**Hand-over note: tiny ducted FPV quadcopter**

The customer makes hobby radio sets and their components on its own lines. It wants a tiny ducted quadcopter for its beginners' kit, flown indoors through video goggles. Volume is 20,000 a year.

What they need:

- 79 mm between diagonally opposite motors, with 1.6 inch propellers. This is the class their pilots fly. They stock the propellers: four blades, 40 mm across, for a 1.5 mm shaft. Rotor drives are to be rated for 52,000 rpm.
- At most 110 mm long and 130 mm wide, so that it fits the kit's tray. Trailing aerials and battery leads don't count.
- At most 55 g without batteries.
- It runs on two of their 530 mAh lithium cells in series, 7.6 V nominal. Each cell is 61 x 16.7 x 7 mm, weighs 12.7 g and has a two-pin 2.0 mm plug. A pair varies by 0.3 mm in thickness either way. Cells are changed without tools.
- Six minutes of flight at a mean draw of 32 W.
- Full thrust of at least 1.5 times the flying weight, so that a learner can catch a drop.
- Camera angle adjustable by hand from level to 40 degrees up. It must hold its setting.
- Walls, curtains and furniture must not reach the blade tips from the side.
- It survives a 0.5 m fall onto a hard floor, and the cells stay aboard.
- It works with their 2.4 GHz transmitter and analog 5.8 GHz goggles, to 300 m in the open.

Pilots will repair it themselves with small screwdrivers and hex keys, so motors, propellers and boards must be replaceable one by one.

The customer's plant and regular suppliers cover what this trade usually has: machining, casting and sheet metal, plastics and rubber, printing, foam and textile cutting, circuit boards, and catalogue motors, radio parts and fasteners.

---

Sizes are in mm. The nose points to -x, and z is measured from the floor.

**What a flight and a fall ask for**

- Flying mass is 48 + 2 x 12.7 = 73.4 g, so each rotor hovers at 73.4 / 4 = 18.4 gf.
- Energy for six minutes is 32 W x 0.1 h = 3.2 Wh. The cells hold 0.53 Ah x 7.6 V = 4.0 Wh, so a flight uses 80% of the charge.
- I take a 0.5 m fall as stopped in about 2 mm, a mean of 500 / 2 = 250 g. The cells then push with 0.0254 x 250 x 9.81 = 62 N, and the rest of the craft with 118 N.

**1. Spread the rotors sideways, not in a square**

A square on a 79 diagonal has a pitch of 55.9, which leaves 15.9 between the left and right propeller discs. A 14 mm camera with its mount and cover needs about 23. I set the pitch at 46 fore and aft and 64.2 across, which leaves 24.2. The same rectangle turned lengthwise would be 114 long, over the limit of 110.

**2. Stack the cells under the middle**

Side by side, the cells are 33.4 wide and would block the wash at both sides. Stacked, they are 16.7 wide and 14 high. They lie in two hoops that double as landing feet. The bay is 17.2 wide at its floor and open at both ends, so cells slide in by hand.

A hard bay can't grip a pair that varies by 0.3. Two bevelled foam pads press the cells down instead, squeezed by 1 on a nominal pair. I estimate 8 N each, still to be tested.

**3. Turn the controller by 45 degrees**

The controller is 32 square on the common 26 x 26 pattern. Set straight, it would come within 19.1 of a rotor axis even with its corners cut, inside the 20 mm reach of the blades. Turned, its edges clear the duct walls by 1.0, and its mounting points fall on the centreline and in the gaps between front and rear ducts.

Four silicone dampers carry it, because its motion sensor must not feel the rotors. A clear acrylic plate above keeps the wiring off it.

**4. One frame for ducts, motor pads and cell bay**

Separate ducts would need joints at the places that hit walls. One PA6 moulding carries everything, and PA6 bends before it breaks.

- **Ducts:** the throat radius is 20.8, with walls about 1.1 thick. The tip gap is at least 0.8.
- **Rim:** outboard it rises to z 25.9, above the blade tips at about 24.4, with a bell mouth. At 23 high it would leave the tips 1.4 in the open between the rear ducts and beside the nose, so a plain wall rises to 25.9 there too, and passes 0.5 under the canopy. Only the 97 degrees that face the stack are 23 high.
- **Motor pads:** each is 13 across and 2 thick, and hangs under its duct on three forked struts.
- **Mould:** the decks that hold the cell pads lie beyond the hoops, never above them. Two mould halves can therefore form the bay with no slides.
- **Nose:** a front bar on two arms carries the cover's front feet and stops the lens at level. I estimate 45 MPa at the arms' roots in the fall, against about 50 at yield for moist PA6. That is a thin margin, and the fall's peak is above its mean of 250 g, so the roots have to be worked out for the peak, and thickened if they would yield.

**5. Motors that drive the propellers directly**

A gear stage would add mass and wear at these speeds. I buy 1102 outrunners of 10,000 rpm/V, rated 52,000 rpm at a lasting torque of 2.5 mN m, with a peak of 4.

- Full throttle is estimated at 14 A, or 3.5 A a motor. At 0.95 mN m/A that is 3.3 mN m: above the lasting torque and below the peak, so it is for bursts only.
- Hover is near 27,000 rpm against 41,000 at full throttle. Torque falls to 3.3 x (27 / 41)² = 1.4 mN m, which the motor can hold.
- The lower of each motor's two ball bearings carries about 0.4 N of thrust at full throttle (41 gf).
- The 12 A speed controllers cover the 4.2 A peak, and an estimated 10 A for a moment with a blocked propeller.

**6. Camera, video and receiver ride in the canopy**

On the frame they would compete with the controller for the same narrow strip. The canopy is polycarbonate, 1.1 thick, and no part of it lies over a propeller disc.

- **Camera:** it sits in a holder between the canopy's cheeks. Two M2 screws are both pivot and clamp. The lens meets the front bar at level and the nose window at 45 degrees.
- **Video board:** it hangs under roof vents.
- **Receiver:** it is taped ahead of the vents, away from that heat.
- **Aerials:** the video dipole leans back from a rubber grommet. Two receiver aerials splay out from a tail clamp under the rear bar, and its two tails stiffen them.

**7. Foam where it hits the wall**

One EVA strip a side, 3 thick and 6 high, runs round both ducts and the waist between them. It stands 1.1 beyond the widest part of the rim, so at the front and sides a flat wall meets foam first. Over the foam the craft is 96 x 114.

**Wiring**

- Three leads a motor run up a strut and plug in under the controller.
- The battery lead has two sockets in series and is squeezed by 0.1 between the rear bar and the tail clamp, so a tug doesn't reach the solder.
- The three canopy leads are over 60 long. They are plugged in with the canopy on its back beside the stack, then lie in loops on the guard plate.

**How each piece is made at 20,000 a year**

- Frame, canopy, camera holder and tail clamp: injection moulded. The volume carries the tools. Most walls are thin, and most faces along the draw have draft.
- Dampers and grommet: compression moulded silicone.
- Guard plate: laser-cut acrylic, flat, so it needs no tool.
- Bumpers and receiver tape: die-cut adhesive foam. Cell pads: cut to length from bevelled strip.
- Controller and video transmitter: multilayer FR4, assembled by machine.
- Bought: motors, propellers, camera, receiver, aerials, connectors and screws.

**Assembly**

1. Stick the cell pads under the decks. Screw each motor down from below with four M2 screws.
2. Push the dampers into the controller, set it over the frame's pillars, and screw on the guard plate.
3. Plug in the motors from below.
4. Fit grommet, aerial, receiver, camera and video board in the canopy.
5. Plug in the canopy's leads, turn it over onto its four feet, and drive four screws from below.
6. Shrink the aerials' sleeves on the tail clamp. Screw it up under the rear bar with two screws, the battery lead between them, then lay on the bumpers.
7. Press on the propellers last.

For service, a propeller pulls off. A motor comes away with four screws and one plug. Four screws free the canopy; to take it right off, its leads are unplugged and the tail clamp's two screws undone, and the clamp comes away with the aerials.

**Check against the brief**

Two changes called for below, a strap and a fuse, are not yet in the model that follows, and both hold up its release.

- 79 mm diagonal, 1.6 inch propellers: met.
- 110 x 130: met, 96 x 114.
- 55 g: not shown yet. By estimate, frame 11, canopy 5, motors and propellers 15.2, camera 4.2, controller stack 5, radio 3.5, and wiring, screws and other small parts 4.4 make 48 g. The two changes come on top and may weigh 6 g together, still to be checked: that makes 54 g, just 1 g under the limit on estimates, so the whole craft has to be weighed before release. It also leaves the lowest thrust estimate at 4 x 30 / (73.4 + 6) = 1.5 times the weight.
- 52,000 rpm: met on the motor's rating.
- Six minutes: the energy suffices at 32 W; the draw is to be tested.
- Thrust: estimated at 30 to 41 gf a rotor, or 1.6 to 2.2 times the weight as drawn, and 1.5 to 2.1 with the two changes. The low end has nothing to spare for the fuse's voltage drop, which has to be worked out; to be tested with both fitted.
- Camera: range met, level to 45 degrees. Its hold, and that a hand can still turn it with the screws tight, are to be tested.
- Guarded tips: met. The tall rim guards them along the foam. Between the rear ducts and in the narrow gaps beside the nose, the plain wall stands 25.9 - 24.4 = 1.5 above them.
- Fall of 0.5 m: not shown. Once the nose arms are worked out for the peak force, it is to be tested, the nose arms first.
- Cells aboard: missed in a hard fall on the nose or tail. The pads' 16 N gives about 2 x 16 x 0.4 = 13 N of friction against 62 N. The bay opens at both ends with no latch, so it needs a hook-and-loop strap over the cells' ends, anchored to the frame for more than the full 62 N, which is only the mean. The stack's posts stand on the decks, so the strap's path and anchors have to be worked out. Its hold is to be tested, and it makes a cell change a little slower.
- Cells of the given size, spread and plug: met, with 0.5 to spare in width, the pads squeezed by 0.7 to 1.3, and a two-pin 2.0 mm socket for each. Their current is open: ordinary contacts of this kind are rated 2 A, against 4 A in hover and 14 A in bursts. The customer has to give its plugs' rating, and the heating has to be worked out.
- Cells changed without tools: met, as they slide in and plug in by hand. A pair 0.3 thicker is pressed by an estimated 19 N a pad and takes about 2 x 38 x 0.4 = 30 N to slide; whether learners manage that is to be tested.
- Parts replaceable one by one with screwdrivers and hex keys: met. Cable ties on the rear bar would need cutters and new ties whenever a board is replaced, so the screwed tail clamp holds the aerials and the battery lead, at 0.3 g more. The controller is replaced together with its soldered leads, and the receiver with its aerials and their clamp. The clamp's grip is to be tested.
- Their transmitter and goggles: the bands match, 2.4 GHz and analog 5.8 GHz. The receiver's protocol has to be settled with the customer.
- 300 m: to be tested.

A hazard and one more trade-off remain. The battery lead has no fuse, so a short could start a fire. It needs one near the sockets that passes the 14 A bursts, and 14 - 3.5 + 10 = 20.5 A for a moment with a blocked propeller, but opens before the wires overheat; the rating has to be worked out, and it will cost a little voltage. The video transmitter takes about 0.43 A x 5 V = 2.2 W at full power, which it can't shed in still air, so it stays at low power until the motors are armed.

design.py (build123d, millimetres) builds the pieces and their assembly, and ends with product, the parts list, where each made piece names the folder of its shop programs. Its other words: bodies: what moves as one, the first standing still; joins: how the copies of a body hold; joints: a tree, each at 0 in the pose drawn; holds_by: the pair that keeps a setting, or hand, or load; stops: copies that meet at the end of a range; cables: drawn only; order: each copy with the way it comes from, and how far; show: about six seconds of the product at work; in_place: wound, tied or threaded where it sits; yearly: how many are made in a year; spec: the ratings, loads, sizes and flows of such a product; drives: what moves each axis; tools: tool points with their payload; balances: it walks, flies, swims or balances. Part 1 of 2:

FILE: design.py
"""Ducted 1.6 inch FPV quadcopter. The nose points to -x; it stands on its empty battery hoops."""

import functools
import math

from build123d import *


# Rotors
DIAGONAL, MOTOR_X = 79, 23
MOTOR_Y = math.sqrt((DIAGONAL / 2) ** 2 - MOTOR_X**2)
ROTORS = {"front left": (-1, -1), "front right": (-1, 1), "rear right": (1, 1), "rear left": (1, -1)}
PROP_PHASE = {"front left": -2, "front right": 8, "rear right": 40, "rear left": -20}

# Ducts; azimuths are those of the rear right one
THROAT_R, THROAT_Z, DUCT_R = 20.8, 20, 22
DUCT_Z, LOW_TOP, LIP_Z, RIM_Z = 18.4, 23, 24.6, 25.9
LIP_R, WIDE_LIP_R = 23.2, 23.9
TALL_FROM, LIP_STEP, LOW_FROM, LOW_TO = -44, 76, 153, 298
SCREEN_FROM = 250  # from here to the tall rim a plain wall screens the blades
WAIST_R, WAIST_RUN, WAIST_Y = 6.2, 3.2, 41.2
WAIST_AT = math.degrees(math.acos(-MOTOR_X / math.hypot(DUCT_R + WAIST_R, WAIST_RUN)) - math.atan2(WAIST_RUN, DUCT_R + WAIST_R))
DRAFT = 1

# Motor cradles: the pad has four M2 holes on the 9 mm circle of 11xx motors
PAD_D, PAD_Z, PAD_TOP, PAD_BORE, MOTOR_PCD, PAD_TURN = 13, 9, 11, 4, 9, 10
STRUT_AT, FORK, STEM_W, PRONG_W = -6, 21, 2.8, 2.3
STRUT_TOP = [(5, PAD_TOP - 0.1), (15, 13.1, 10, 11.7), (21.2, 21.2, 18.9, 16.3)]
STRUT_UNDER = [(21.7, 18.7), (15, 11.2, 19.3, 14.1), (5, PAD_Z + 0.1, 10, 9.7)]

# Battery bay, for two cells of 61 x 16.7 x 7, which go in from either end
BAY_W, BAY_FLOOR, CELLS_H, HOOP_W, RAIL_Z = 17.2, 1.6, 14, 19.4, 13
HOOPS, FLOOR_EDGE = [(-12.1, 4.5, 1.6), (6.2, 2.5, 1.05)], 0.6  # middle, length, and the run of the floor's two ramps
HOOP_FLARE, HOOP_DRAFT = 1.5, 2.2  # the legs' edges lean enough for the mould's halves to shut on each other there
# Under a deck at each end a foam pad presses the cells on the floors: 8 N each, 2.5 to 19 N on cells 0.3 thinner or thicker
CELL_PAD_W, CELL_PAD_L, CELL_PAD_T, CELL_PAD_CREST, CELL_PAD_SQUEEZE = 9, 14, 3, 2, 1
DECK_X, DECK_TOP, WEB_FROM, RAIL_TOP = 19.7, 18.8, 8, 19.6
DECK_Z = BAY_FLOOR + CELLS_H - CELL_PAD_SQUEEZE + CELL_PAD_T
DECK_NEAR, DECK_FAR = DECK_X - CELL_PAD_W / 2, DECK_X + CELL_PAD_W / 2

# Stack, on the 26 x 26 whoop pattern turned 45 degrees
STACK_PITCH, POST_D, POST_TOP, RIB_W = 26, 4.8, 20.5, 1.4
STACK_R = STACK_PITCH / math.sqrt(2)
STACK = [(STACK_R, 0), (0, STACK_R), (-STACK_R, 0), (0, -STACK_R)]
PILLAR_D, DAMPER_SQUEEZE = 3, 0.4  # a pillar rises through each damper, and the plate is screwed down on it
FC_SIZE, FC_T, FC_Z, FC_CORNER, FC_SEAT, FC_SLOT = 32, 1, 22.3, 20.3, 4, 3.2
DAMPER_D, PLATE_Z, PLATE_T = 5, 26, 1
SCREW_D, SCREW_L, BOARD_SCREW_L, PILOT_D, CLEAR_D, HEAD_SEAT_D = 1.5, 6, 4, 1.15, 1.7, 3.2
MOTOR_SCREW_L, PIVOT_SCREW_L = 3.5, 6

# Cross bars and the canopy's four feet
BAR_Z, BAR_TOP, FRONT_BAR_X, REAR_BAR_X, BAR_T = 21, 24, -41.1, 36, 1.4
NOSE_SCREW, NOSE_BOSS_W, NOSE_BOSS_CORNER, LEG_SCREW_Y = (-40.1, 8.8), 5.4, 1.2, 23.6
NOSE_ARM_X, NOSE_ARM_Y, NOSE_ARM_SPAN = (-41.2, -38.6), 10, 9  # the arm from a nose boss to its duct, and the degrees of the wall that it takes
NOSE_SEAT_Z, LEG_SEAT_Z = 21.7, 20.7
SPIGOT_D, SPIGOT_H, SPIGOT_TAPER, SPIGOT_PLAY = 3, 0.7, 15, 0.25  # each foot has a spigot that finds its socket in the frame
FEET = [((x, side * y), seat, top) for (x, y), seat, top in ((NOSE_SCREW, NOSE_SEAT_Z, BAR_TOP), ((0, LEG_SCREW_Y), LEG_SEAT_Z, LOW_TOP)) for side in (1, -1)]
EYE, CLAMP_T, TAIL = (34.3, 5.5), 2.5, (38.9, 10.3)  # the tail clamp's screw, its thickness, and the root of an aerial's tail

# Foam
FOAM_T, FOAM_H, FOAM_FROM = 3, 6, -43

# Canopy
WALL, CHEEK_Y, SIDE_DRAFT, CROWN, CROWN_Y = 1.1, 10.9, 1.5, 1, 12
NOSE_LINE = [(-43.3, 22), (-42.8, 28.8), (-40.7, 34.3), (-36.6, 38.3), (-31, 40.4), (-24, 40.9), (-17, 40.8)]
BACK_LINE = [(-25, 43.5), (-13, 43.7), (-1.7, 43.1), (10.5, 41.6), (21.5, 39.5), (30, 38.7), (41, 40.5)]
BROW, BROW_SLOPE, BROW_RISE = (-23.6, 40.5), 40, 0.5
WING_TOP, WING_FALL, LEG_Y = 38.6, 0.05, 26.1
COVE_R, CREASE, CREASE_SLOPE = 1.1, (-19.7, 36.4), 40
FRONT_SCALLOP, REAR_SCALLOP, TAIL_X = (-23, 30.5, 20.7), (29.5, 32.7, 27.5), 38.3
ARCH = [(-60, BAR_TOP), (-36.3, BAR_TOP), (-33.6, 26.4), (-29.6, 26.4), (-27, 28.6, -27.9, 27), (-26.5, 31.4), (-24.5, 33.8, -25.9, 32.9), (-17.7, 36.2), (-8.5, 36.4),
        (-4, 31.8, -5.5, 35), (-2.6, LOW_TOP), (2.6, LOW_TOP), (3.1, 26.6), (8.5, 31.9, 4.9, 29.9), (29.3, 30.5, 19, 33), (38.6, 39.1), (60, 39.1)]
ROOF_VENT = [(-5.9, 2.1), (12, 2.1), (14.4, 4.8), (-0.7, 6.5)]
WING_POCKETS = [[(-9, 11.6), (-0.8, 11.6), (-0.8, 18.6)], [(0.8, 11.6), (9.5, 11.6), (0.8, 19)]]
BROW_WINDOW = [(-23, -5.4), (-18.6, -3.1), (-18.6, 3.1), (-23, 5.4)]
BROW_FRAME = [(-26, -8), (-18.6, -4.4), (-14.4, -4), (-14.4, 4), (-18.6, 4.4), (-26, 8)]
WINDOW_W, WINDOW_Z, WINDOW_END = 13.4, 24.9, -31.3
COLLAR_X, COLLAR_Z, COLLAR_HOLE, COLLAR_D = 27.9, 38.9, 3.2, 5.2

# Camera: 14 x 14 nano body on M2 pivots
PIVOT_X, PIVOT_Z, TILT, EAR_Y, HOLDER_Y, TRUNNION_R = -29.6, 29, 35, 11.4, 9.3, 2.1
TRUNNION_Y = EAR_Y - WALL
CAM_W, CAM_BOARD_X, CAM_BACK, LENS_D, LENS_FACE = 14, 4.5, 5.3, 12, 10.2
CAM_SOCKET, CATCH_W, CATCH_DEPTH, CATCH_X = (6.4, -4.1), 2.4, 0.4, CAM_BACK + 0.1
HOLDER_W, HOLDER_BACK, HOLDER_FRONT, HOLDER_PILOT = 16.2, 4.8, 1.6, 1.7
DIMPLE, DIMPLE_D, DIMPLE_DEPTH = (2.8, 3.3), 1.3, 0.2

# Video board
VTX_Z, VTX_T = 31.5, 0.8
VTX_SCREW_Y, VTX_HOLE = 14, 1.8
VTX_SIDE = [(-8, 9), (-3, 16.5), (4, 16.5), (11, 9), (18, 4.5)]

# Propeller: the catalogue size 1636, 40 mm, four blades, pressed on its shaft; rows are radius, y and z of the leading and of the trailing edge, and thickness
HUB_D, HUB_H, HUB_Z, HUB_EDGE, SHAFT_D, PROP_D = 7.8, 5.5, 20.3, 0.3, 1.5, 40
HUB_BORE, HUB_GRIP, HUB_RIB_R = 1.56, 0.1, 0.1  # crush ribs in the bore grip the shaft
HUB_RIB_Z, HUB_RIB_L = (0.6, 3.6), 1  # a ring of three near each end; 17 N presses it on or pulls it off
BLADE = [(2.6, 2.3, 5, -0.8, 0.4, 1), (6.5, 3.6, 5, -0.7, 0.4, 0.8), (10.6, 4.8, 5, -1.5, 0.8, 0.65), (15.5, 3, 4.6, -3.2, 1.6, 0.55), (20.4, -0.7, 3.9, -5.4, 2.5, 0.45)]
CAMBER, TRAILING_T = 0.05, 0.25
AEROFOIL = [(0.03, 0.47), (0.12, 0.83), (0.3, 1), (0.55, 0.83), (0.8, 0.44), (1, 0)]  # share of the chord, and of the swell over the trailing edge's thickness

# Motor, size 1102, from the face of its base
BASE_T, TUBE_D, TUBE_TOP, BELL_D, BELL_Z, BELL_TOP = 1.6, 5, 6.9, 14, 3.4, 7.4
STATOR_D, STATOR_H, STATOR_Z, SLOTS, POLES, AIR_GAP, RING_T = 11, 2, 4.4, 9, 12, 0.15, 0.5
BEARING_D, BEARING_W, BEARING_Z = 4, 1.2, (0.2, TUBE_TOP - 1.2)

# Places on the controller, in its own axes
SOCKET_OUT, SOCKET_ALONG, WIRE_PAD_OUT, WIRE_PAD_PITCH, PIN_HOLE = 13.6, 6.8, 14.7, 1.4, 0.5
MOTOR_SOCKETS = {"rear right": (SOCKET_OUT, SOCKET_ALONG, 90), "front right": (SOCKET_ALONG, SOCKET_OUT, 180),
                 "front left": (-SOCKET_OUT, -SOCKET_ALONG, 270), "rear left": (-SOCKET_ALONG, -SOCKET_OUT, 0)}
SOCKET_PITCH, SOCKET_H, MATED_H, SOCKET_OFFSET = 1.25, 4.2, 5.7, 0.45  # PicoBlade three-pin motor plugs
BATTERY_PADS, BATTERY_HOLE = {"+": (7.9, -13.4), "-": (13.4, -7.9)}, 1.2
USB_SOCKET, USB_H = (-0.9, 1.3), 4.9
CAMERA_PADS = [(-WIRE_PAD_OUT, 6.6 + WIRE_PAD_PITCH * k) for k in range(3)]
RECEIVER_PADS = [(2.4 - WIRE_PAD_OUT, 6.6 + WIRE_PAD_PITCH * k) for k in range(3)]
VIDEO_PADS = [(-5.9 - WIRE_PAD_PITCH * k, WIRE_PAD_OUT) for k in range(4)]

# Places on the video board
VTX_SOCKET_X, COAX_SOCKET, SH_Z, SH_BACK = -4.8, (12.7, -2.5), 1.5, 3.85
VIDEO_LEAD = {"+5V": "red", "GND": "black", "VIDEO": "yellow", "VTX_CONTROL": "green"}  # pins 1 to 4, on both boards
VIDEO_PINS_Y = (1.5, 0.5, -0.5, -1.5)

# The receiver hangs across under the roof, ahead of the vents and clear of the video board's heat
RECEIVER_X, RECEIVER_SEAT_Z, TAPE, TAPE_T, TAPE_CORNER = -12, 41.9, (8, 14), 1, 1
RECEIVER_W, RECEIVER_L, RECEIVER_T, RECEIVER_SOCKET = 10.5, 17, 1.5, (2.7, 0)

# Aerials and battery lead
COAX_D, COAX_END, DIPOLE_FOOT, DIPOLE_LEAN = 1.3, -4.5, (4.5, 9.5), 45.5
GROMMET_BORE = [(COAX_D / 2 - 0.15, -3.8), (COAX_D / 2 - 0.15, 0.5), (1.2, 1), (1.3, 1.9)]
WHIP_SPLAY, WHIP_ROLL, WHIP_BEND, WHIP_R, WHIP_D = 14, -50, 33, 65, 2.1
WHIP_ROOT_D, WHIP_ROOT_BEND = 2.5, 8
REAR_BAR_Z, REAR_BAR_H, LEAD_D = 20.5, 2.5, 1.5


def polar(radius, degrees, centre=(0, 0)):
    return centre[0] + radius * math.cos(math.radians(degrees)), centre[1] + radius * math.sin(math.radians(degrees))


def lean(height, degrees=DRAFT):
    return height * math.tan(math.radians(degrees))


def profile(corners, plane=Plane.XY):
    """A closed sketch. A corner with four numbers is reached by an arc through its last two."""
    with BuildSketch(plane) as sketch:
        with BuildLine():
            for start, end in zip(corners, [*corners[1:], corners[0]]):
                if len(end) == 4:
                    ThreePointArc(start[:2], end[2:], end[:2])
                else:
                    Line(start[:2], end)
        make_face()
    return sketch.sketch


def radial(degrees=0, centre=(0, 0)):
    """The upright plane that points away from a vertical axis."""
    return Plane(origin=(*centre, 0), x_dir=(*polar(1, degrees), 0), z_dir=(*polar(1, degrees - 90), 0))


def turned(corners, start=0, end=360, centre=(0, 0)):
    """A body of revolution about a vertical axis, from (r, z) corners."""
    with BuildPart() as body:
        revolve(profile(corners, radial(start, centre)), Axis((*centre, 0), (0, 0, 1)), end - start)
    return body.part


def drafted(corners, z_from, z_to, draft=DRAFT):
    """A prism that narrows from z_from toward z_to."""
    with BuildPart() as body:
        extrude(profile(corners, Plane.XY.offset(z_from)), amount=abs(z_to - z_from), dir=(0, 0, math.copysign(1, z_to - z_from)), taper=draft)
    return body.part


def peg(centre, d, z_from, z_to, draft=DRAFT):
    """A round boss or core that narrows from z_from toward z_to."""
    return turned([(0, z_from), (d / 2, z_from), (d / 2 - lean(abs(z_to - z_from), draft), z_to), (0, z_to)], centre=centre)


def across(corners, width):
    """A side profile (x, z) drawn through along y."""
    with BuildPart() as body:
        extrude(profile(corners, Plane.XZ), amount=width / 2, both=True)
    return body.part


def rect(x0, x1, y0, y1):
    return [(x0, y0), (x1, y0), (x1, y1), (x0, y1)]


def flipped(corners):
    return [(x, -y) for x, y in reversed(corners)]


# ---------------------------------------------------------------- frame

MOTOR = (MOTOR_X, MOTOR_Y)
WAIST_START = polar(WAIST_RUN, WAIST_AT + 90, MOTOR)
WAIST = polar(DUCT_R + WAIST_R, WAIST_AT, WAIST_START)


def rim_section(lip, inside):
    return [(inside, DUCT_Z), (DUCT_R - 0.1, DUCT_Z), (DUCT_R, LIP_Z), (lip, LIP_Z + 0.1), (lip, RIM_Z - 0.5), (lip - 0.4, RIM_Z), (inside, RIM_Z)]


def round_waist(section):
    """A section of the duct's outside, carried from the duct round the hollow waist to the middle."""
    with BuildPart() as body:
        extrude(profile(section, radial(WAIST_AT, MOTOR)), amount=WAIST_RUN, dir=(*polar(1, WAIST_AT + 90), 0))
        add(turned([(DUCT_R + WAIST_R - r, z) for r, z in section], 270, WAIST_AT + 180, WAIST))
    return body.part


@functools.cache
def strut():
    """One of a pad's three struts: a stem, a fork and two prongs that rise to the duct."""
    side = lambda r, way: polar(way * PRONG_W / 2, FORK + 90, polar(r, FORK))
    half = [(4, STEM_W / 2), (11.5, STEM_W / 2), side(13.6, 1), side(23, 1), side(23, -1), side(15.4, -1)]
    with BuildPart() as body:
        with BuildSketch(Plane.XY.offset(LOW_TOP)) as plan:
            add(profile([*flipped(half), *half, (14.2, 0)]))
            fillet(plan.vertices().group_by(Axis.X)[1], 2)
        extrude(amount=PAD_Z - 1 - LOW_TOP, taper=0.7)
        add(turned([*STRUT_TOP, *STRUT_UNDER], -40, 40), mode=Mode.INTERSECT)
    return body.part


@functools.cache
def duct():
    """The rear right duct with its cradle, and its half of the waist."""
    inside = THROAT_R - 1
    with BuildPart() as body:
        add(round_waist(rim_section(WIDE_LIP_R, DUCT_R - 5)))
        add(drafted(rect(-10, 20, 25, WAIST_Y), RIM_Z + 1, DUCT_Z - 1), mode=Mode.SUBTRACT)
        add(turned(rim_section(LIP_R, inside), TALL_FROM, LIP_STEP, MOTOR))
        add(turned(rim_section(WIDE_LIP_R, inside), LIP_STEP, WAIST_AT, MOTOR))
        add(turned([(inside, DUCT_Z), (DUCT_R - 0.1, DUCT_Z), (DUCT_R - 0.02, BAR_TOP - 1), (inside, BAR_TOP - 1)], LOW_TO, 360 + TALL_FROM, MOTOR))
        add(turned([(inside, DUCT_Z), (DUCT_R, DUCT_Z), (DUCT_R - 0.08, LOW_TOP), (inside, LOW_TOP)], LOW_FROM, LOW_TO, MOTOR))
        add(bore(), mode=Mode.SUBTRACT)
        # the screen stands on the low rim, without a bell mouth
        add(turned([(THROAT_R + 0.1, LOW_TOP - 1), (DUCT_R - 0.12, LOW_TOP - 1), (DUCT_R - 0.17, RIM_Z), (THROAT_R + 0.16, RIM_Z)], SCREEN_FROM, 361 + TALL_FROM, MOTOR))
        with Locations(Pos(*MOTOR)):
            with PolarLocations(0, 3, STRUT_AT):
                add(strut())
        add(peg(MOTOR, PAD_D, PAD_TOP, PAD_Z))
        with Locations((*MOTOR, PAD_TOP)):
            Cylinder(PAD_D / 2 + 0.1, 2, align=(Align.CENTER, Align.CENTER, Align.MIN), mode=Mode.SUBTRACT)
            Hole(PAD_BORE / 2, 3)
            with PolarLocations(MOTOR_PCD / 2, 4, PAD_TURN):
                Hole(1.1, 3)
    return body.part


def bore():
    """The air way: a bell mouth, the throat and a slight flare below it."""
    return turned([(0, DUCT_Z - 1), (THROAT_R + 0.15, DUCT_Z - 1), (THROAT_R, THROAT_Z), (THROAT_R + 0.08, 24), (22.7, RIM_Z + 0.02, 21.45, 25.35), (22.7, RIM_Z + 1), (0, RIM_Z + 1)], centre=MOTOR)


def bay_section(x, floor):
    """Across the bay at x, above a floor; it opens upward by its draft."""
    top = DECK_TOP + 4
    low, high = (BAY_W / 2 + lean(z - BAY_FLOOR, 0.6) for z in (floor, top))
    with BuildSketch(Plane.YZ.offset(x)) as section:
        Polygon((-low, floor), (low, floor), (high, top), (-high, top), align=None)
        fillet(section.vertices().group_by(Axis.Y)[0], 0.6)
    return section.sketch


@functools.cache
def cell_bay():
    """The room for the cells between the rails; each hoop's floor is ramped from both sides."""
    ramps = [(x + way * (length / 2 - run), floor) for x, length, ramp in HOOPS for way, run, floor in ((-1, 0, FLOOR_EDGE), (-1, ramp, BAY_FLOOR), (1, ramp, BAY_FLOOR), (1, 0, FLOOR_EDGE))]
    with BuildPart() as body:
        loft([bay_section(*station) for station in ((-DECK_FAR - 1, FLOOR_EDGE), *ramps, (DECK_FAR + 1, FLOOR_EDGE))], ruled=True)
    return body.part


def pilot(centre, mouth, floor):
    """A blind cored hole for a thread-forming screw, with its lead-in"""
    way, r = math.copysign(1, floor - mouth), PILOT_D / 2 + 0.04
    return turned([(0, mouth - way * 0.3), (r + 0.2, mouth - way * 0.3), (r + 0.2, mouth), (r, mouth + way * 0.3), (r - lean(abs(floor - mouth), 0.6), floor), (0, floor)], centre=centre)


def spigot(centre, top, play=0):
    """The cone under a foot of the canopy, or with play its socket"""
    return peg(centre, SPIGOT_D + play + 2 * lean(0.3, SPIGOT_TAPER), top + 0.3, top - SPIGOT_H - play / 2, SPIGOT_TAPER)


def foot_holes():
    # Counterbored from below for the canopy's screws
    return [turned([(0, seat - 3), (HEAD_SEAT_D / 2 + 0.05, seat - 3), (HEAD_SEAT_D / 2, seat), (CLEAR_D / 2 + 0.08, seat), (CLEAR_D / 2 + 0.05, top - SPIGOT_H), (0, top - SPIGOT_H)], centre=centre)
            for centre, seat, top in FEET]


def post(centre):
    """A damper's seat, and the pillar that rises through it"""
    r, tip = PILLAR_D / 2, PILLAR_D / 2 - lean(PLATE_Z - POST_TOP, 0.6)
    return turned([(0, DECK_Z), (POST_D / 2 - 0.05, DECK_Z), (POST_D / 2, DECK_TOP - 0.2), (POST_D / 2 - 0.05, POST_TOP), (r, POST_TOP), (tip, PLATE_Z - 0.3), (tip - 0.15, PLATE_Z), (0, PLATE_Z)], centre=centre)


def cradle():
    """Two rails, the hoops that hang from them, and the decks and webs that tie them to the ducts."""
    half_bay, rail_y = BAY_W / 2 + 0.2, HOOP_W / 2 + lean(RAIL_TOP, 0.7)
    with BuildPart() as body:
        for x, length, _ in HOOPS:
            near, far, taper, flare = x - length / 2, x + length / 2, lean(RAIL_Z - HOOP_FLARE, HOOP_DRAFT), HOOP_FLARE
            add(across([(near, 0), (far, 0), (far + taper, RAIL_Z - flare), (far + flare, RAIL_Z + 0.1, far + taper + 0.3, RAIL_Z - 0.4), (far + flare, RAIL_Z + 1),
                        (near - flare, RAIL_Z + 1), (near - flare, RAIL_Z + 0.1), (near - taper, RAIL_Z - flare, near - taper - 0.3, RAIL_Z - 0.4)], HOOP_W + 2))
        rail = [(DECK_NEAR + 1, RAIL_Z), (DECK_FAR, DECK_Z), (DECK_FAR, RAIL_TOP)]
        add(across([*rail, *[(-x, z) for x, z in reversed(rail)]], HOOP_W + 2))
        with BuildSketch(Plane.YZ) as section:
            with Locations((0, RAIL_TOP / 2)):
                Trapezoid(2 * rail_y, RAIL_TOP, 89.3, rotation=180)
            fillet(section.vertices().group_by(Axis.Y)[0], 0.8)
        extrude(amount=DECK_FAR + 1, both=True, mode=Mode.INTERSECT)
        add(cell_bay(), mode=Mode.SUBTRACT)
        # the mouths widen toward the ends
        mouth = [(DECK_NEAR, half_bay + 0.07), (DECK_FAR + 1, half_bay + 0.35)]
        for turn in (0, 180):
            add(Rot(0, 0, turn) * drafted([*flipped(mouth), *mouth], RAIL_Z - 1, RAIL_TOP + 0.1, 0.6), mode=Mode.SUBTRACT)
    with BuildPart() as web:
        add(drafted([(WEB_FROM, rail_y - 0.4), (DECK_FAR, rail_y - 0.4), (DECK_FAR, 15), (WEB_FROM + 5.5, 15)], RAIL_TOP, DECK_Z, 0))
        add(peg(MOTOR, 2 * (THROAT_R + 0.6), DECK_Z - 1, RAIL_TOP + 1, 0), mode=Mode.SUBTRACT)
    with BuildPart() as gusset:
        add(drafted(rect(-1, RIB_W / 2 + 0.05, half_bay + 0.3, STACK_R), RAIL_TOP, RAIL_Z))
        split(bisect_by=Plane((0, STACK_R, DECK_Z - 0.3), z_dir=(0, *polar(1, 110))))
    with BuildPart() as ties:
        add([web.part, gusset.part])
        add(drafted(rect(DECK_NEAR, DECK_FAR, 0, rail_y - 0.4), DECK_TOP, DECK_Z, 0))
        add(drafted(rect(STACK_R - RIB_W / 2, STACK_R + RIB_W / 2, -1, 11.2), DECK_TOP - 0.3, POST_TOP - 0.3))
        # the side post, which the gusset joins to the rail, is ribbed to the ducts
        add(drafted(rect(-1, 6.9, STACK_R - RIB_W / 2, STACK_R + RIB_W / 2), DECK_Z - 0.3, POST_TOP - 0.3))
        split(bisect_by=Plane.YZ)
        split(bisect_by=Plane.XZ, keep=Keep.BOTTOM)
        mirror(about=Plane.YZ)
        mirror(about=Plane.XZ)
        add([body.part, *map(post, STACK)])
    return ties.part


def nose_arm():
    """From the right nose boss to its duct. It joins the wall over its whole height, and runs into the end of the tall rim."""
    wall = lambda r, turn: polar(r, 180 - TALL_FROM + turn, (-MOTOR_X, MOTOR_Y))
    root = [wall(DUCT_R, NOSE_ARM_SPAN), wall(THROAT_R - 1, NOSE_ARM_SPAN), wall(THROAT_R - 1, -1), wall(DUCT_R - 0.5, -1)]
    with BuildPart() as arm:
        add(drafted([*((x, NOSE_ARM_Y) for x in NOSE_ARM_X), *root], BAR_TOP, BAR_Z))
        add(mirror(bore(), Plane.YZ, mode=Mode.PRIVATE), mode=Mode.SUBTRACT)
    return arm.part


def make_frame():
    with BuildPart() as half:
        add(duct())
        add(mirror(duct(), Plane.YZ, mode=Mode.PRIVATE))
        # the leg's seat and a web, between the ducts
        add(drafted([(-2.3, 26), (-4, LEG_SCREW_Y - 2.1), (4, LEG_SCREW_Y - 2.1), (2.3, 26)], DUCT_Z, LOW_TOP))
        add(drafted(rect(-1.7, 1.7, 30, 31.4), DUCT_Z, LOW_TOP))
        # front bar with the nose's boss, and the ledge on which the lens stops
        add(drafted(rect(FRONT_BAR_X - BAR_T / 2, FRONT_BAR_X + BAR_T / 2 - 0.1, -1, NOSE_SCREW[1]), BAR_TOP, BAR_Z))
        add(drafted(rect(FRONT_BAR_X, -38.4, -1, NOSE_SCREW[1]), PIVOT_Z - LENS_D / 2, BAR_Z))
        with BuildSketch(Plane.XY.offset(BAR_TOP)) as boss:
            with Locations(NOSE_SCREW):
                Rectangle(NOSE_BOSS_W, NOSE_BOSS_W)
            chamfer(boss.vertices(), NOSE_BOSS_CORNER)
        extrude(amount=BAR_Z - BAR_TOP, taper=DRAFT)
        add(nose_arm())
        # rear bar with an eye for the tail clamp's screw
        add(drafted(rect(REAR_BAR_X - BAR_T / 2, REAR_BAR_X + BAR_T / 2, -1, 14.8), REAR_BAR_Z + REAR_BAR_H, REAR_BAR_Z))
        add([peg(EYE, 4, REAR_BAR_Z + REAR_BAR_H, z) for z in (REAR_BAR_Z, BAR_TOP)])
        add(pilot(EYE, REAR_BAR_Z, BAR_TOP + 0.7), mode=Mode.SUBTRACT)
        split(bisect_by=Plane.XZ, keep=Keep.BOTTOM)
    with BuildPart() as frame:
        add(half.part)
        mirror(about=Plane.XZ)
        add(cradle())
        add([pilot(centre, PLATE_Z, PLATE_Z + PLATE_T - SCREW_L - 0.7) for centre in STACK], mode=Mode.SUBTRACT)
        add([*foot_holes(), *(spigot(centre, top, SPIGOT_PLAY) for centre, _, top in FEET)], mode=Mode.SUBTRACT)
    return frame.part


def cell_pad_section():
    """Its back lies on z = 0; its two slopes lead the cells in."""
    half = [(CELL_PAD_W / 2, 0), (CELL_PAD_W / 2, -0.6), (CELL_PAD_CREST / 2, -CELL_PAD_T)]
    return [*half, *[(-x, z) for x, z in reversed(half)]]


def make_cell_pad():
    # Cut from a bevelled, self-adhesive foam strip
    with BuildPart() as pad:
        extrude(profile(cell_pad_section(), Plane.XZ), amount=CELL_PAD_L / 2, both=True)
    return pad.part


def make_bumper():
    """The right strip, as it lies round its two ducts."""
    section = rect(DUCT_R, DUCT_R + FOAM_T, LIP_Z - FOAM_H, LIP_Z)
    with BuildPart() as strip:
        add(turned(section, FOAM_FROM, WAIST_AT, MOTOR))
        add(round_waist(section))
        mirror(about=Plane.YZ)
    return strip.part


# ---------------------------------------------------------------- canopy


def sunk(line, depth):
    """A side line moved inward along its normals."""
    ways = [(Vector(line[min(k + 1, len(line) - 1)]) - Vector(line[max(k - 1, 0)])).normalized() for k in range(len(line))]
    return [(x + depth * way.Y, z - depth * way.X) for (x, z), way in zip(line, ways)]


def crowned(line, inset, floor):
    """All that lies under a roof which follows a side line and falls off to both sides."""
    with BuildPart() as body:
        for y in (-CROWN_Y, 0, CROWN_Y):
            points = sunk(line, inset + CROWN * bool(y))
            with BuildSketch(Plane.XZ.offset(y)):
                with BuildLine():
                    Spline(points)
                    Polyline(points[-1], (points[-1][0], floor), (points[0][0], floor), points[0])
                make_face()
        loft()
    return body.part


def cheeks(inset):
    return drafted(rect(-60, 60, inset - CHEEK_Y - lean(4, SIDE_DRAFT), CHEEK_Y - inset + lean(4, SIDE_DRAFT)), BAR_TOP - 4, 50, SIDE_DRAFT)


def behind_brow(inset):
    x, z = polar(inset, BROW_SLOPE - 90, BROW)
    return across([polar(-4, BROW_SLOPE, (x, z)), polar(12, BROW_SLOPE, (x, z)), (60, 52), (60, 10), (x - 2, 10)], 60)


def scallop(circle, inset, run=0):
    """A hollow of the plan, given at the wing's top; it may run straight on to the rear."""
    x, y, r = circle
    r += inset + lean(50 - WING_TOP, SIDE_DRAFT)
    return drafted([(x + run, y - r), (x + run, y + r), (x, y + r), (x, y - r, x - r, y)], 50, 15, SIDE_DRAFT) if run else peg((x, y), 2 * r, 50, 15, SIDE_DRAFT)


def wing(inset):
    """The right wing and its leg; the roof is thicker there, under the pockets."""
    top, out = WING_TOP - 1.4 * inset, LEG_Y - inset
    with BuildPart() as body:
        section = profile([(7, 20), (out + 0.2, 20), (out - 1, 33.4), (out - 5.6, top - 0.5, out - 2.4, top - 1.9), (7, top + 0.1)], Plane.YZ)
        extrude(section, amount=19, dir=(1, 0, -WING_FALL), both=True)
        add(scallop(FRONT_SCALLOP, inset), mode=Mode.SUBTRACT)
        add(scallop(REAR_SCALLOP, inset, 21), mode=Mode.SUBTRACT)
        if not inset:
            fillet([e for e in body.edges() if e.bounding_box().size.Y > 0.5 and e.bounding_box().max.Z > 30 and e.bounding_box().max.Y > 12], 0.9)
    return body.part


def shoulder():
    """The cove between the right cheek and its wing; in front it ends at a slanted facet."""
    cheek, top = CHEEK_Y - lean(WING_TOP + COVE_R - BAR_TOP, SIDE_DRAFT) - 0.05, WING_TOP - 0.15
    out = cheek + COVE_R
    section = [(cheek - 0.5, 33), (out + lean(top - 33, SIDE_DRAFT), 33), (out, top), (cheek, top + COVE_R, *polar(COVE_R, 225, (out, top + COVE_R))), (cheek - 0.5, top + COVE_R)]
    across_crease = polar(1, CREASE_SLOPE - 90)
    with BuildPart() as body:
        extrude(profile(section, Plane.YZ), amount=22, dir=(1, 0, -WING_FALL), both=True)
        split(bisect_by=Plane((CREASE[0], cheek, CREASE[1]), z_dir=(across_crease[0], -0.6, across_crease[1])))
        add(scallop(REAR_SCALLOP, 0.9, 21), mode=Mode.SUBTRACT)
    return body.part


@functools.cache
def hull(inset=0):
    """The canopy as one solid: its outside, or with inset the room under it."""
    with BuildPart() as nose:
        add(crowned(NOSE_LINE, inset, 20))
        add(cheeks(inset), mode=Mode.INTERSECT)
        fillet(nose.edges().sort_by(SortBy.LENGTH)[-2:], 1.9 - inset)
    with BuildPart() as back:
        add(crowned(BACK_LINE, inset, 20))
        add(cheeks(inset), mode=Mode.INTERSECT)
        add(behind_brow(inset), mode=Mode.INTERSECT)
        add(scallop(REAR_SCALLOP, inset, 21), mode=Mode.SUBTRACT)
        add(mirror(scallop(REAR_SCALLOP, inset, 21), Plane.XZ, mode=Mode.PRIVATE), mode=Mode.SUBTRACT)
        if not inset:
            fillet([e for e in back.edges() if e.bounding_box().min.Z > 37 and e.bounding_box().size.X > 2 and e.bounding_box().size.Y < 8], 0.8)
    with BuildPart() as body:
        add([nose.part, back.part, wing(inset), mirror(wing(inset), Plane.XZ, mode=Mode.PRIVATE)])
    return body.part


def under_arch():
    return across([*ARCH, (ARCH[-1][0], 0), (ARCH[0][0], 0)], 80)


def fin(side, y_at_pivot, outward):
    """All on one side of a plane that leans inward as it rises, through the pivot's height."""
    ends = [(side * (y_at_pivot - lean(z - PIVOT_Z, 0.7)), z) for z in (20, 45)]
    with BuildPart() as body:
        extrude(profile([*ends, (ends[1][0] + side * outward, 45), (ends[0][0] + side * outward, 20)], Plane.YZ), amount=50, both=True)
    return body.part


@functools.cache
def canopy_outside():
    with BuildPart() as brow:
        add(crowned(BACK_LINE, -BROW_RISE, 20))
        add(behind_brow(-BROW_RISE), mode=Mode.INTERSECT)
        add(drafted(BROW_FRAME, 39.5, 46, 3), mode=Mode.INTERSECT)
    with BuildPart() as ear:
        extrude(profile([(-34.9, 22), (-23, 22), (-23, 34.4), (-27, 34.3), (-34.7, 26.6, -32.5, 32)], Plane.XZ.offset(-10.2)), amount=1.5, dir=(0, 1, 0), taper=30)
        add(fin(1, EAR_Y, 5), mode=Mode.SUBTRACT)
    with BuildPart() as body:
        add([hull(), brow.part, *(one for side in (ear.part, shoulder()) for one in (side, mirror(side, Plane.XZ, mode=Mode.PRIVATE)))])
        add(peg((COLLAR_X, 0), COLLAR_D + 0.4, COLLAR_Z - 1, COLLAR_Z))
        add(drafted(rect(TAIL_X, 60, -20, 20), 50, 30, 0), mode=Mode.SUBTRACT)
        for corners in WING_POCKETS:
            for side in (corners, flipped(corners)):
                add(Pos(0, 0, WING_TOP - 0.75) * Rot(0, math.degrees(WING_FALL), 0) * drafted(side, 2, 0, 8), mode=Mode.SUBTRACT)
    return body.part


@functools.cache
def canopy_room():
    # The room under the canopy, less its bosses
    with BuildPart() as body:
        r = TRUNNION_R + 0.3
        add(across([(PIVOT_X - r - 0.2, 20), (-20, 20), (-20, PIVOT_Z + r), (PIVOT_X, PIVOT_Z + r), (PIVOT_X - r, PIVOT_Z, *polar(r, 135, (PIVOT_X, PIVOT_Z)))], 2 * EAR_Y))
        add([fin(side, TRUNNION_Y, 5) for side in (1, -1)], mode=Mode.SUBTRACT)
        add(hull(WALL))
        for side in (1, -1):
            x, y = NOSE_SCREW[0], side * NOSE_SCREW[1]
            add(drafted([(x - 5, y - side * 1.7), (x, y - side * 1.7), (x + 1.7, y, x + 1.2, y - side * 1.2), (x + 1.7, y + side * 4), (x - 5, y + side * 4)], 40, 19, 0.7), mode=Mode.SUBTRACT)
            add(drafted(rect(-10, 10, *sorted((side * (LEG_SCREW_Y - 1.9), side * 30))), 42, 19, 0.7), mode=Mode.SUBTRACT)
            add(peg((0, side * VTX_SCREW_Y), 3.6, 40, VTX_Z + VTX_T), mode=Mode.SUBTRACT)
        # a flat seat for the receiver's tape
        add(drafted(rect(RECEIVER_X - TAPE[0] / 2 - 0.5, RECEIVER_X + TAPE[0] / 2 + 0.5, -TAPE[1] / 2 - 0.5, TAPE[1] / 2 + 0.5), RECEIVER_SEAT_Z + 1.2, RECEIVER_SEAT_Z, 10), mode=Mode.SUBTRACT)
    return body.part


def canopy_spigots():
    return [spigot(centre, top) for centre, _, top in FEET]


def canopy_pilots():
    feet = [pilot(centre, top - SPIGOT_H, seat + SCREW_L + 0.9) for centre, seat, top in FEET]
    return [*feet, *(pilot((0, side * VTX_SCREW_Y), VTX_Z + VTX_T, VTX_Z + BOARD_SCREW_L + 0.8) for side in (1, -1))]


def canopy_windows():
    """The openings that are cored from above: nose, brow, roof vents and the collar's hole."""
    half = WINDOW_W / 2
    with BuildPart() as nose:
        extrude(profile([(-half - 0.2, 45), (-half, WINDOW_Z + 6), (-1, WINDOW_Z, -5, WINDOW_Z + 1.8), (1, WINDOW_Z), (half, WINDOW_Z + 6, 5, WINDOW_Z + 1.8), (half + 0.2, 45)], Plane.YZ), amount=-50)
        add(drafted([(-50, -8), (-37, -8), (WINDOW_END, -3, -32.9, -6.2), (WINDOW_END, 3), (-37, 8, -32.9, 6.2), (-50, 8)], 45, 22), mode=Mode.INTERSECT)
    return [nose.part, drafted(BROW_WINDOW, 38, 46, -1), drafted(ROOF_VENT, 38.5, 46, -1), drafted(flipped(ROOF_VENT), 38.5, 46, -1), peg((COLLAR_X, 0), COLLAR_HOLE + 0.1, 41, 36)]


def pivot_pin(side):
    with BuildPart() as body:
        with Locations(Plane.XZ.offset(-side * 25).location * Pos(PIVOT_X, PIVOT_Z)):
            Cylinder(1.1, 32)
    return body.part


def make_canopy():
    with BuildPart() as canopy:
        add(canopy_outside())
        add(canopy_room(), mode=Mode.SUBTRACT)
        add(under_arch(), mode=Mode.SUBTRACT)
        add(canopy_spigots())
        add([*canopy_windows(), *canopy_pilots(), pivot_pin(1), pivot_pin(-1)], mode=Mode.SUBTRACT)
    return canopy.part


# ---------------------------------------------------------------- propellers, bought in pairs


def blade_point(row, share, off=0):
    """The point at a share of the chord behind the leading edge, and off the cambered middle line toward the blade's back."""
    _, y0, z0, y1, z1, _ = row
    chord = Vector(y1 - y0, z1 - z0)
    back = Vector(chord.Y, -chord.X).normalized()
    return tuple(Vector(y0, z0) + chord * share + back * (4 * CAMBER * chord.length * share * (1 - share) + off))[:2]


def blade():
    """An aerofoil with a round nose, thickest at a third of its chord, that thins to the trailing edge and toward the tip."""
    with BuildPart() as body:
        for row in BLADE:
            skin = [(share, (row[-1] * swell + TRAILING_T * share**2 * (1 - swell)) / 2) for share, swell in AEROFOIL]
            stations = [*reversed(skin), (0, 0), *[(share, -off) for share, off in skin]]
            points = [blade_point(row, *station) for station in stations]
            with BuildSketch(Plane.YZ.offset(row[0])):
                with BuildLine():
                    add(Edge.make_spline(points, parameters=[math.copysign(share**0.5, -off) for share, off in stations]))
                    Line(points[-1], points[0])
                make_face()
        loft()
        add(peg((0, 0), PROP_D, 0, HUB_H, 0), mode=Mode.INTERSECT)
    return body.part


@functools.cache
def make_propeller_ccw():
    r, bore_r, rib_at = HUB_D / 2, HUB_BORE / 2, (SHAFT_D - HUB_GRIP) / 2 + HUB_RIB_R
    with BuildPart() as prop:
        with PolarLocations(0, 4):
            add(blade())
        add(turned([(bore_r + 0.3, 0), (r, 0), (r - lean(HUB_H, 0.6), HUB_H - HUB_EDGE), (r - HUB_EDGE, HUB_H), (bore_r, HUB_H), (bore_r, 0.3)]))
        for z in HUB_RIB_Z:
            with BuildSketch(Plane.XY.offset(z)):
                with PolarLocations(rib_at, 3, 15):
                    Circle(HUB_RIB_R)
            extrude(amount=HUB_RIB_L)
        with Locations((0, 0, HUB_H)):
            with PolarLocations(2.4, 2, 10):
                Hole(0.9, HUB_H)
    return prop.part


def make_propeller_cw():
    with BuildPart() as prop:
        add(mirror(make_propeller_ccw(), Plane.XZ, mode=Mode.PRIVATE))
    return prop.part


# ---------------------------------------------------------------- motor, bought as a unit


def ring(outer, inner, z_from, z_to):
    return turned(rect(inner / 2, outer / 2, z_from, z_to))


def make_motor_base():
    with BuildPart() as base:
        with BuildSketch() as lobes:
            Circle(3.5)
            with PolarLocations(MOTOR_PCD / 4, 4):
                SlotCenterToCenter(MOTOR_PCD / 2, 3.5)
            fillet(lobes.vertices().filter_by(lambda v: Vector(v).length < 4), 0.8)
            with PolarLocations(MOTOR_PCD / 2, 4):
                Circle(1, mode=Mode.SUBTRACT)
        extrude(amount=BASE_T)
        add(turned([(0, 1), (2.8, 1), (2.8, STATOR_Z), (TUBE_D / 2, STATOR_Z), (TUBE_D / 2, TUBE_TOP), (0, TUBE_TOP)]))
        low, high = BEARING_Z[0] + BEARING_W, BEARING_Z[1]
        add(turned([(0, 0), (BEARING_D / 2, 0), (BEARING_D / 2, low), (1.7, low), (1.7, high), (BEARING_D / 2, high), (BEARING_D / 2, TUBE_TOP), (0, TUBE_TOP)]), mode=Mode.SUBTRACT)
    return base.part


def make_motor_stator():
    with BuildPart() as stator:
        with BuildSketch(Plane.XY.offset(STATOR_Z)):
            Circle(STATOR_D / 2)
            Circle(STATOR_D / 2 - 0.4, mode=Mode.SUBTRACT)
            with PolarLocations(STATOR_D / 2, SLOTS, 180 / SLOTS):
                Rectangle(2, 0.9, mode=Mode.SUBTRACT)
            with PolarLocations(4, SLOTS):
                Rectangle(2.5, 0.9)
            Circle(3.1)
            Circle(TUBE_D / 2, mode=Mode.SUBTRACT)
        extrude(amount=STATOR_H)
    return stator.part


def make_motor_winding():
    with BuildPart() as coil:
        with BuildSketch(Plane.YZ.offset(3.25)):
            with Locations((0, STATOR_Z + STATOR_H / 2)):
                RectangleRounded(2.1, STATOR_H + 1.8, 0.9)
                Rectangle(0.9, STATOR_H, mode=Mode.SUBTRACT)
        extrude(amount=1.65)
    with BuildPart() as winding:
        with PolarLocations(0, SLOTS):
            add(coil.part)
        add(ring(9, 7, 2.9, 3.7))
    return winding.part


def make_bearing_outer():
    # 681X, 1.5 x 4 x 1.2; rings without their balls
    return ring(BEARING_D, 2.5, 0, BEARING_W)


def make_bearing_inner():
    return ring(2.4, SHAFT_D, 0, BEARING_W)


def make_motor_ring():
    return ring(BELL_D, BELL_D - 2 * RING_T, BELL_Z, BELL_TOP)


def make_motor_magnet():
    half = 180 / POLES - 2.5
    return turned(rect(STATOR_D / 2 + AIR_GAP, BELL_D / 2 - RING_T, STATOR_Z - 0.3, STATOR_Z + STATOR_H + 0.3), -half, half)


def make_motor_cap():
    top, rim = HUB_Z - PAD_TOP, BELL_D / 2
    with BuildPart() as cap:
        add(turned([(SHAFT_D / 2, TUBE_TOP), (1.1, TUBE_TOP), (1.7, 7.7), (5.7, 7.7), (5.7, 6.9), (rim - RING_T, 6.9), (rim - RING_T, BELL_TOP), (rim, BELL_TOP), (rim, 8), (rim - 0.5, 8.5), (3, 8.7), (2.4, top), (SHAFT_D / 2, top)]))
        for k in range(4):
            add(turned(rect(3.1, 5.6, 7, 10), 90 * k + 12, 90 * k + 78), mode=Mode.SUBTRACT)
    return cap.part


def make_motor_shaft():
    r, top = SHAFT_D / 2, HUB_Z + HUB_H - PAD_TOP - 0.5
    return turned([(0, -0.8), (r, -0.8), (r, -0.3), (0.55, -0.3), (0.55, 0), (r, 0), (r, top - 0.3), (r - 0.2, top), (0, top)])


def make_motor_washer():
    return ring(2.4, SHAFT_D, 0, BEARING_Z[0])


def make_motor_clip():
    return turned(rect(0.55, 1.4, -0.3, 0), 45, 315)


# ---------------------------------------------------------------- stack


def make_controller():
    with BuildPart() as board:
        with BuildSketch() as outline:
            Rectangle(FC_SIZE, FC_SIZE)
            Rectangle(2 * FC_CORNER, 2 * FC_CORNER, rotation=45, mode=Mode.INTERSECT)
            with PolarLocations(STACK_R, 4, 45):
                Circle(FC_SEAT / 2, mode=Mode.SUBTRACT)
                Rectangle(5, FC_SLOT, align=(Align.MIN, Align.CENTER), mode=Mode.SUBTRACT)
            socket_pins = [polar(k * SOCKET_PITCH, angle, (x, y)) for x, y, angle in MOTOR_SOCKETS.values() for k in (-1, 0, 1)]
            with Locations(*socket_pins, *CAMERA_PADS, *RECEIVER_PADS, *VIDEO_PADS):
                Circle(PIN_HOLE / 2, mode=Mode.SUBTRACT)
            with Locations(*BATTERY_PADS.values()):
                Circle(BATTERY_HOLE / 2, mode=Mode.SUBTRACT)
        extrude(amount=FC_T)
    return board.part


def make_damper():
    """Stands on its post, round the pillar, and the plate squeezes it; the controller floats in the groove."""
    r, low, high, top = DAMPER_D / 2, FC_Z - POST_TOP, FC_Z + FC_T - POST_TOP, PLATE_Z - POST_TOP + DAMPER_SQUEEZE
    return turned([(PILLAR_D / 2, 0), (r - 0.2, 0), (r, 0.2), (r, low), (FC_SEAT / 2, low), (FC_SEAT / 2, high), (r, high), (r, top - 0.2), (r - 0.2, top), (PILLAR_D / 2, top)])


def plate_outline():
    """Four lobes, joined by sides that swell once between two hollows."""
    with BuildSketch() as sketch:
        with BuildLine():
            corners = []
            for k in range(4):
                for x, y in ((STACK_R + 2.3, -2.2), (STACK_R + 2.3, 2.2), (13.2, 2.9), (10.9, 7.6), (7.6, 10.9), (2.9, 13.2)):
                    corners.append(polar(math.hypot(x, y), math.degrees(math.atan2(y, x)) + 90 * k))
            FilletPolyline(corners, radius=2, close=True)
        make_face()
    return sketch.sketch

def make_guard_plate():
    with BuildPart() as plate:
        with BuildSketch():
            add(plate_outline())
            with Locations(*STACK):
                Circle(CLEAR_D / 2 + 0.05, mode=Mode.SUBTRACT)
            with PolarLocations(7, 4):
                RegularPolygon(3.4, 3, rotation=180, mode=Mode.SUBTRACT)
        extrude(amount=PLATE_T)
    return plate.part


def make_motor_socket():
    # PicoBlade 53047-0310 on the board's face, its pins through the board
    with BuildPart() as socket:
        with Locations((0, -SOCKET_OFFSET)):
            Box(5.5, 3.2, SOCKET_H, align=(Align.CENTER, Align.CENTER, Align.MIN))
        with Locations((0, -SOCKET_OFFSET, 1.2)):
            Box(4.3, 2.2, SOCKET_H, align=(Align.CENTER, Align.CENTER, Align.MIN), mode=Mode.SUBTRACT)
        with GridLocations(SOCKET_PITCH, 0, 3, 1):
            Cylinder(0.2, 1.5, align=(Align.CENTER, Align.CENTER, Align.MAX))
    return socket.part


def make_usb_socket():
    # Upright Micro-B, its mouth 6.9 x 1.85
    half = [(2.7, -0.93), (3.45, -0.18), (3.45, 0.93)]
    mouth = profile([*half, *[(-x, y) for x, y in reversed(half)]])
    with BuildPart() as socket:
        with BuildSketch():
            add(mouth)
            offset(amount=0.3)
        extrude(amount=USB_H)
        extrude(Pos(0, 0, 1.4) * mouth, amount=USB_H, dir=(0, 0, 1), mode=Mode.SUBTRACT)
        with Locations((0, 0.35, 1.4)):
            Box(5, 0.6, 2.8, align=(Align.CENTER, Align.CENTER, Align.MIN))
    return socket.part


def make_motor_plug():
    with BuildPart() as plug:
        with Locations((0, -SOCKET_OFFSET, 1.2)):
            Box(4.33, 2.2, MATED_H - 1.2, align=(Align.CENTER, Align.CENTER, Align.MIN))
        with Locations((0, -SOCKET_OFFSET, MATED_H)):
            Box(5.2, 2.2, 0.8, align=(Align.CENTER, Align.CENTER, Align.MAX))
    return plug.part


# ---------------------------------------------------------------- camera; it looks along -x from its pivot


def along_x(corners):
    """A body of revolution about x, from (x, r) corners."""
    with BuildPart() as body:
        revolve(profile(corners), Axis.X)
    return body.part


def catch_window(side):
    """The room in front of one of the holder's two catches, from which it is moulded."""
    with BuildPart() as body:
        for x, half, inner, outer in ((HOLDER_FRONT, CATCH_W / 2 + 0.3, 5.3, CAM_W / 2 + 0.06), (CATCH_X, CATCH_W / 2, 5.6, CAM_W / 2 + 0.02)):
            add(profile(rect(-half, half, *sorted((side * inner, side * outer))), Plane.YZ.offset(x)))
        loft()
    return body.part


def make_camera_holder():
    ear, inside, outside = 2.2, CAM_W / 2 + 0.02, HOLDER_W / 2 - 0.05
    catch = [(HOLDER_BACK, inside), (CATCH_X, inside), (CATCH_X, inside - CATCH_DEPTH), (CATCH_X + 0.3, inside - CATCH_DEPTH), (CATCH_X + 1.1, inside), (CATCH_X + 1.1, outside - 0.02), (HOLDER_BACK, outside)]
    with BuildPart() as holder:
        with BuildSketch(Plane.YZ.offset(HOLDER_FRONT)):
            RectangleRounded(HOLDER_W, HOLDER_W, 2.1)
        extrude(amount=HOLDER_BACK - HOLDER_FRONT, taper=0.6)
        for side in (1, -1):
            lug = profile([(HOLDER_BACK, -ear), (HOLDER_BACK, ear), (HOLDER_FRONT, ear + 0.1), (0, ear), (0, -ear, -ear, 0), (HOLDER_FRONT, -ear - 0.1)], Plane.XZ.offset(-side * HOLDER_Y))
            extrude(lug, amount=HOLDER_Y - LENS_D / 2 - 0.2, dir=(0, -side, 0))
            trunnion = along_x([(HOLDER_Y, 0), (HOLDER_Y, TRUNNION_R), (TRUNNION_Y - 0.3, TRUNNION_R), (TRUNNION_Y, TRUNNION_R - 0.2), (TRUNNION_Y, 0)])
            add(Rot(0, 0, side * 90) * trunnion)
            with Locations(Plane.XZ.offset(side * HOLDER_W / 2)):
                with Locations(DIMPLE, *flipped([DIMPLE])):
                    Cylinder(DIMPLE_D / 2, 2 * DIMPLE_DEPTH, mode=Mode.SUBTRACT)
        with BuildSketch(Plane.YZ.offset(HOLDER_FRONT)):
            RectangleRounded(CAM_W - 0.08, CAM_W - 0.08, 1)
        extrude(amount=HOLDER_BACK, taper=-0.6, mode=Mode.SUBTRACT)
        add([across(corners, CATCH_W) for corners in (catch, flipped(catch))])
        add([catch_window(1), catch_window(-1)], mode=Mode.SUBTRACT)
        with Locations(Plane.XZ):
            Cylinder(HOLDER_PILOT / 2, 2 * TRUNNION_Y, mode=Mode.SUBTRACT)
    return holder.part


def make_camera_body():
    r = LENS_D / 2
    with BuildPart() as body:
        with BuildSketch(Plane.YZ.offset(HOLDER_FRONT)):
            RectangleRounded(CAM_W, CAM_W, 1.05)
        extrude(amount=CAM_BOARD_X - HOLDER_FRONT)
        add(along_x([(HOLDER_FRONT, 0), (HOLDER_FRONT, 4.9), (-4, 4.9), (-4, 4), (-5.2, 4), (-6.2, r), (0.3 - LENS_FACE, r), (-LENS_FACE, r - 0.3), (-LENS_FACE, r - 0.7), (0.2 - LENS_FACE, r - 0.7), (0.6 - LENS_FACE, r - 0.4), (0.6 - LENS_FACE, 0)]))
        add(along_x(rect(2.5, 5, 0, 3.6)), mode=Mode.SUBTRACT)
    return body.part


def make_camera_lens():
    return along_x([(0.6 - LENS_FACE, 0), (0.6 - LENS_FACE, LENS_D / 2 - 0.4), (0.2 - LENS_FACE, LENS_D / 2 - 0.7), (-LENS_FACE - 0.1, 1.8), (0.15 - LENS_FACE, 1.6), (-LENS_FACE - 0.1, 0, -LENS_FACE - 0.04, 0.8)])


def make_camera_board():
    """With the sensor in front, and the socket for the lead behind."""
    with BuildPart() as board:
        with BuildSketch(Plane.YZ.offset(CAM_BOARD_X)):
            RectangleRounded(CAM_W - 0.05, CAM_W - 0.05, 1.05)
        extrude(amount=CAM_BACK - CAM_BOARD_X)
        with Locations((4.1, 0, 0)):
            Box(0.8, 5.2, 4.2)
        with Locations((5.6, 0, -2.8)):
            Box(0.6, 5, 5)
        with Locations((*CAM_SOCKET, 4.2)):
            Box(2.2, 5.5, 4)
        with Locations((*CAM_SOCKET, 5.2)):
            Box(1.6, 4.3, 4, mode=Mode.SUBTRACT)
    return board.part


def make_camera_plug():
    with BuildPart() as plug:
        with Locations((*CAM_SOCKET, 5.4)):
            Box(1.6, 4.33, 4.4)
    return plug.part


# ---------------------------------------------------------------- video board, receiver and aerials


def make_video_board():
    with BuildPart() as board:
        with BuildSketch():
            add(profile([*flipped(VTX_SIDE)[::-1], *VTX_SIDE[::-1]]))
            with GridLocations(0, 2 * VTX_SCREW_Y, 1, 2):
                Circle(VTX_HOLE / 2, mode=Mode.SUBTRACT)
        extrude(amount=VTX_T)
    return board.part


def make_sh_socket(pins):
    # JST SH, pins at 1 mm, open toward -x
    with BuildPart() as socket:
        Box(4.3, pins + 2, 2.9, align=(Align.CENTER, Align.CENTER, Align.MIN))
        with Locations((-1, 0, SH_Z)):
            Box(4.3, pins + 1, 2, mode=Mode.SUBTRACT)
    return socket.part


def make_sh_plug(pins):
    # JST SHR housing, 2.8 thick at its back
    with BuildPart() as plug:
        with Locations((2.5 - SH_BACK, 0, SH_Z)):
            Box(5, pins + 1.03, 2)
        with Locations((0.75 - SH_BACK, 0, SH_Z)):
            Box(1.5, pins + 2, 2.8)
    return plug.part


def make_coax_socket():
    """U.FL, 2 mm across."""
    with BuildPart() as socket:
        Box(2.6, 2.6, 0.35, align=(Align.CENTER, Align.CENTER, Align.MIN))
        Cylinder(1, 1.25, align=(Align.CENTER, Align.CENTER, Align.MIN))
    return socket.part


def make_coax_plug():
    with BuildPart() as plug:
        add(turned([(0.99, 0.35), (1.2, 0.35), (1.2, 2.3), (0, 2.3), (0, 1.25), (0.99, 1.25)]))
        with Locations((3, 0, 1.6)):
            Box(3.8, 1.5, 1.4)
    return plug.part


def make_receiver_tape():
    # Double-sided foam tape
    with BuildPart() as tape:
        with BuildSketch():
            RectangleRounded(*TAPE, TAPE_CORNER)
        extrude(amount=TAPE_T)
    return tape.part


def make_receiver():
    # A board in heat-shrink, its chips showing through, with the socket for its lead
    with BuildPart() as module:
        with BuildSketch():
            RectangleRounded(RECEIVER_W, RECEIVER_L, 1)
        extrude(amount=RECEIVER_T)
        fillet(module.edges().filter_by(Plane.XY), 0.4)
        with BuildSketch(Plane.XY.offset(RECEIVER_T)):
            with Locations((-1.8, -5.4), (1.8, 5.4)):
                RectangleRounded(5, 5, 0.6)
            with Locations((2.8, -5.4), (-2.8, 5.4)):
                RectangleRounded(2.4, 3.4, 0.6)
        extrude(amount=0.8)
        chamfer(module.edges().group_by(Axis.Z)[-1], 0.3)
        with Locations((*RECEIVER_SOCKET, RECEIVER_T)):
            add(make_sh_socket(3))
    return module.part


def make_grommet():
    """Its origin lies on the canopy's tail; its neck is squeezed in the hole and grips the coax."""
    r, neck, under, bottom, top = COLLAR_D / 2, COLLAR_HOLE / 2 + 0.12, -WALL - 0.2, GROMMET_BORE[0][1], GROMMET_BORE[-1][1]
    return turned([*GROMMET_BORE, (r - 0.2, top), (r, top - 0.2), (r, 0), (neck, 0), (neck, under), (2.1, under), (2.1, under - 0.6), (1.5, bottom)])


def make_video_aerial():
    """A sleeved dipole on the end of its coax, from the grommet up."""
    way = (math.sin(math.radians(DIPOLE_LEAN)), 0, math.cos(math.radians(DIPOLE_LEAN)))
    foot = Vector(DIPOLE_FOOT[0], 0, DIPOLE_FOOT[1])
    with BuildPart() as aerial:
        with BuildLine() as coax:
            Line((0, 0, COAX_END), (0, 0, 0.6))
            Spline((0, 0, 0.6), foot + Vector(way), tangents=[(0, 0, 1), way])
        with BuildSketch(Plane.XY.offset(COAX_END)):
            Circle(COAX_D / 2)
        sweep(path=coax.wire())
        with Locations(Plane(foot, z_dir=way)):
            add(turned([(0, 0), (1.65, 0), (1.65, 2.8), (2.5, 3.9), (2.5, 13.4), (1.6, 17, 1.95, 15), (1.6, 28.7), (1.1, 28.7), (1.1, 27.7), (0, 27.7)]))
    return aerial.part


def make_tail_clamp():
    """Screwed up under the rear bar, it squeezes the battery lead by 0.1; each of its tails stiffens an aerial."""
    x, y = TAIL[0] - EYE[0], TAIL[1]
    with BuildPart() as clamp:
        add(drafted([(-1.8, -1), (1.8, -1), (1.8, 7.4), (x + 0.5, y - 1.4), (x + 0.5, y + 1.4), (0.8, y + 1.4), (-1.8, 7.4)], 0, -CLAMP_T))
        # the tail's root rises behind the bar
        add(drafted(rect(x - 2, x + 0.4, y - 1.3, y + 1.3), -1, REAR_BAR_H))
        add(Pos(x, y, REAR_BAR_H / 2) * Rot(0, 0, WHIP_SPLAY) * along_x(rect(0, 7, 0, 0.6)))
        add(drafted(rect(-3, 3, -2, LEAD_D + 0.1), 0.2, 0.1 - LEAD_D), mode=Mode.SUBTRACT)
        add(peg((0, EYE[1]), CLEAR_D + 0.1, 0.1, -CLAMP_T - 0.1), mode=Mode.SUBTRACT)
        split(bisect_by=Plane.XZ, keep=Keep.BOTTOM)
        mirror(about=Plane.XZ)
    return clamp.part
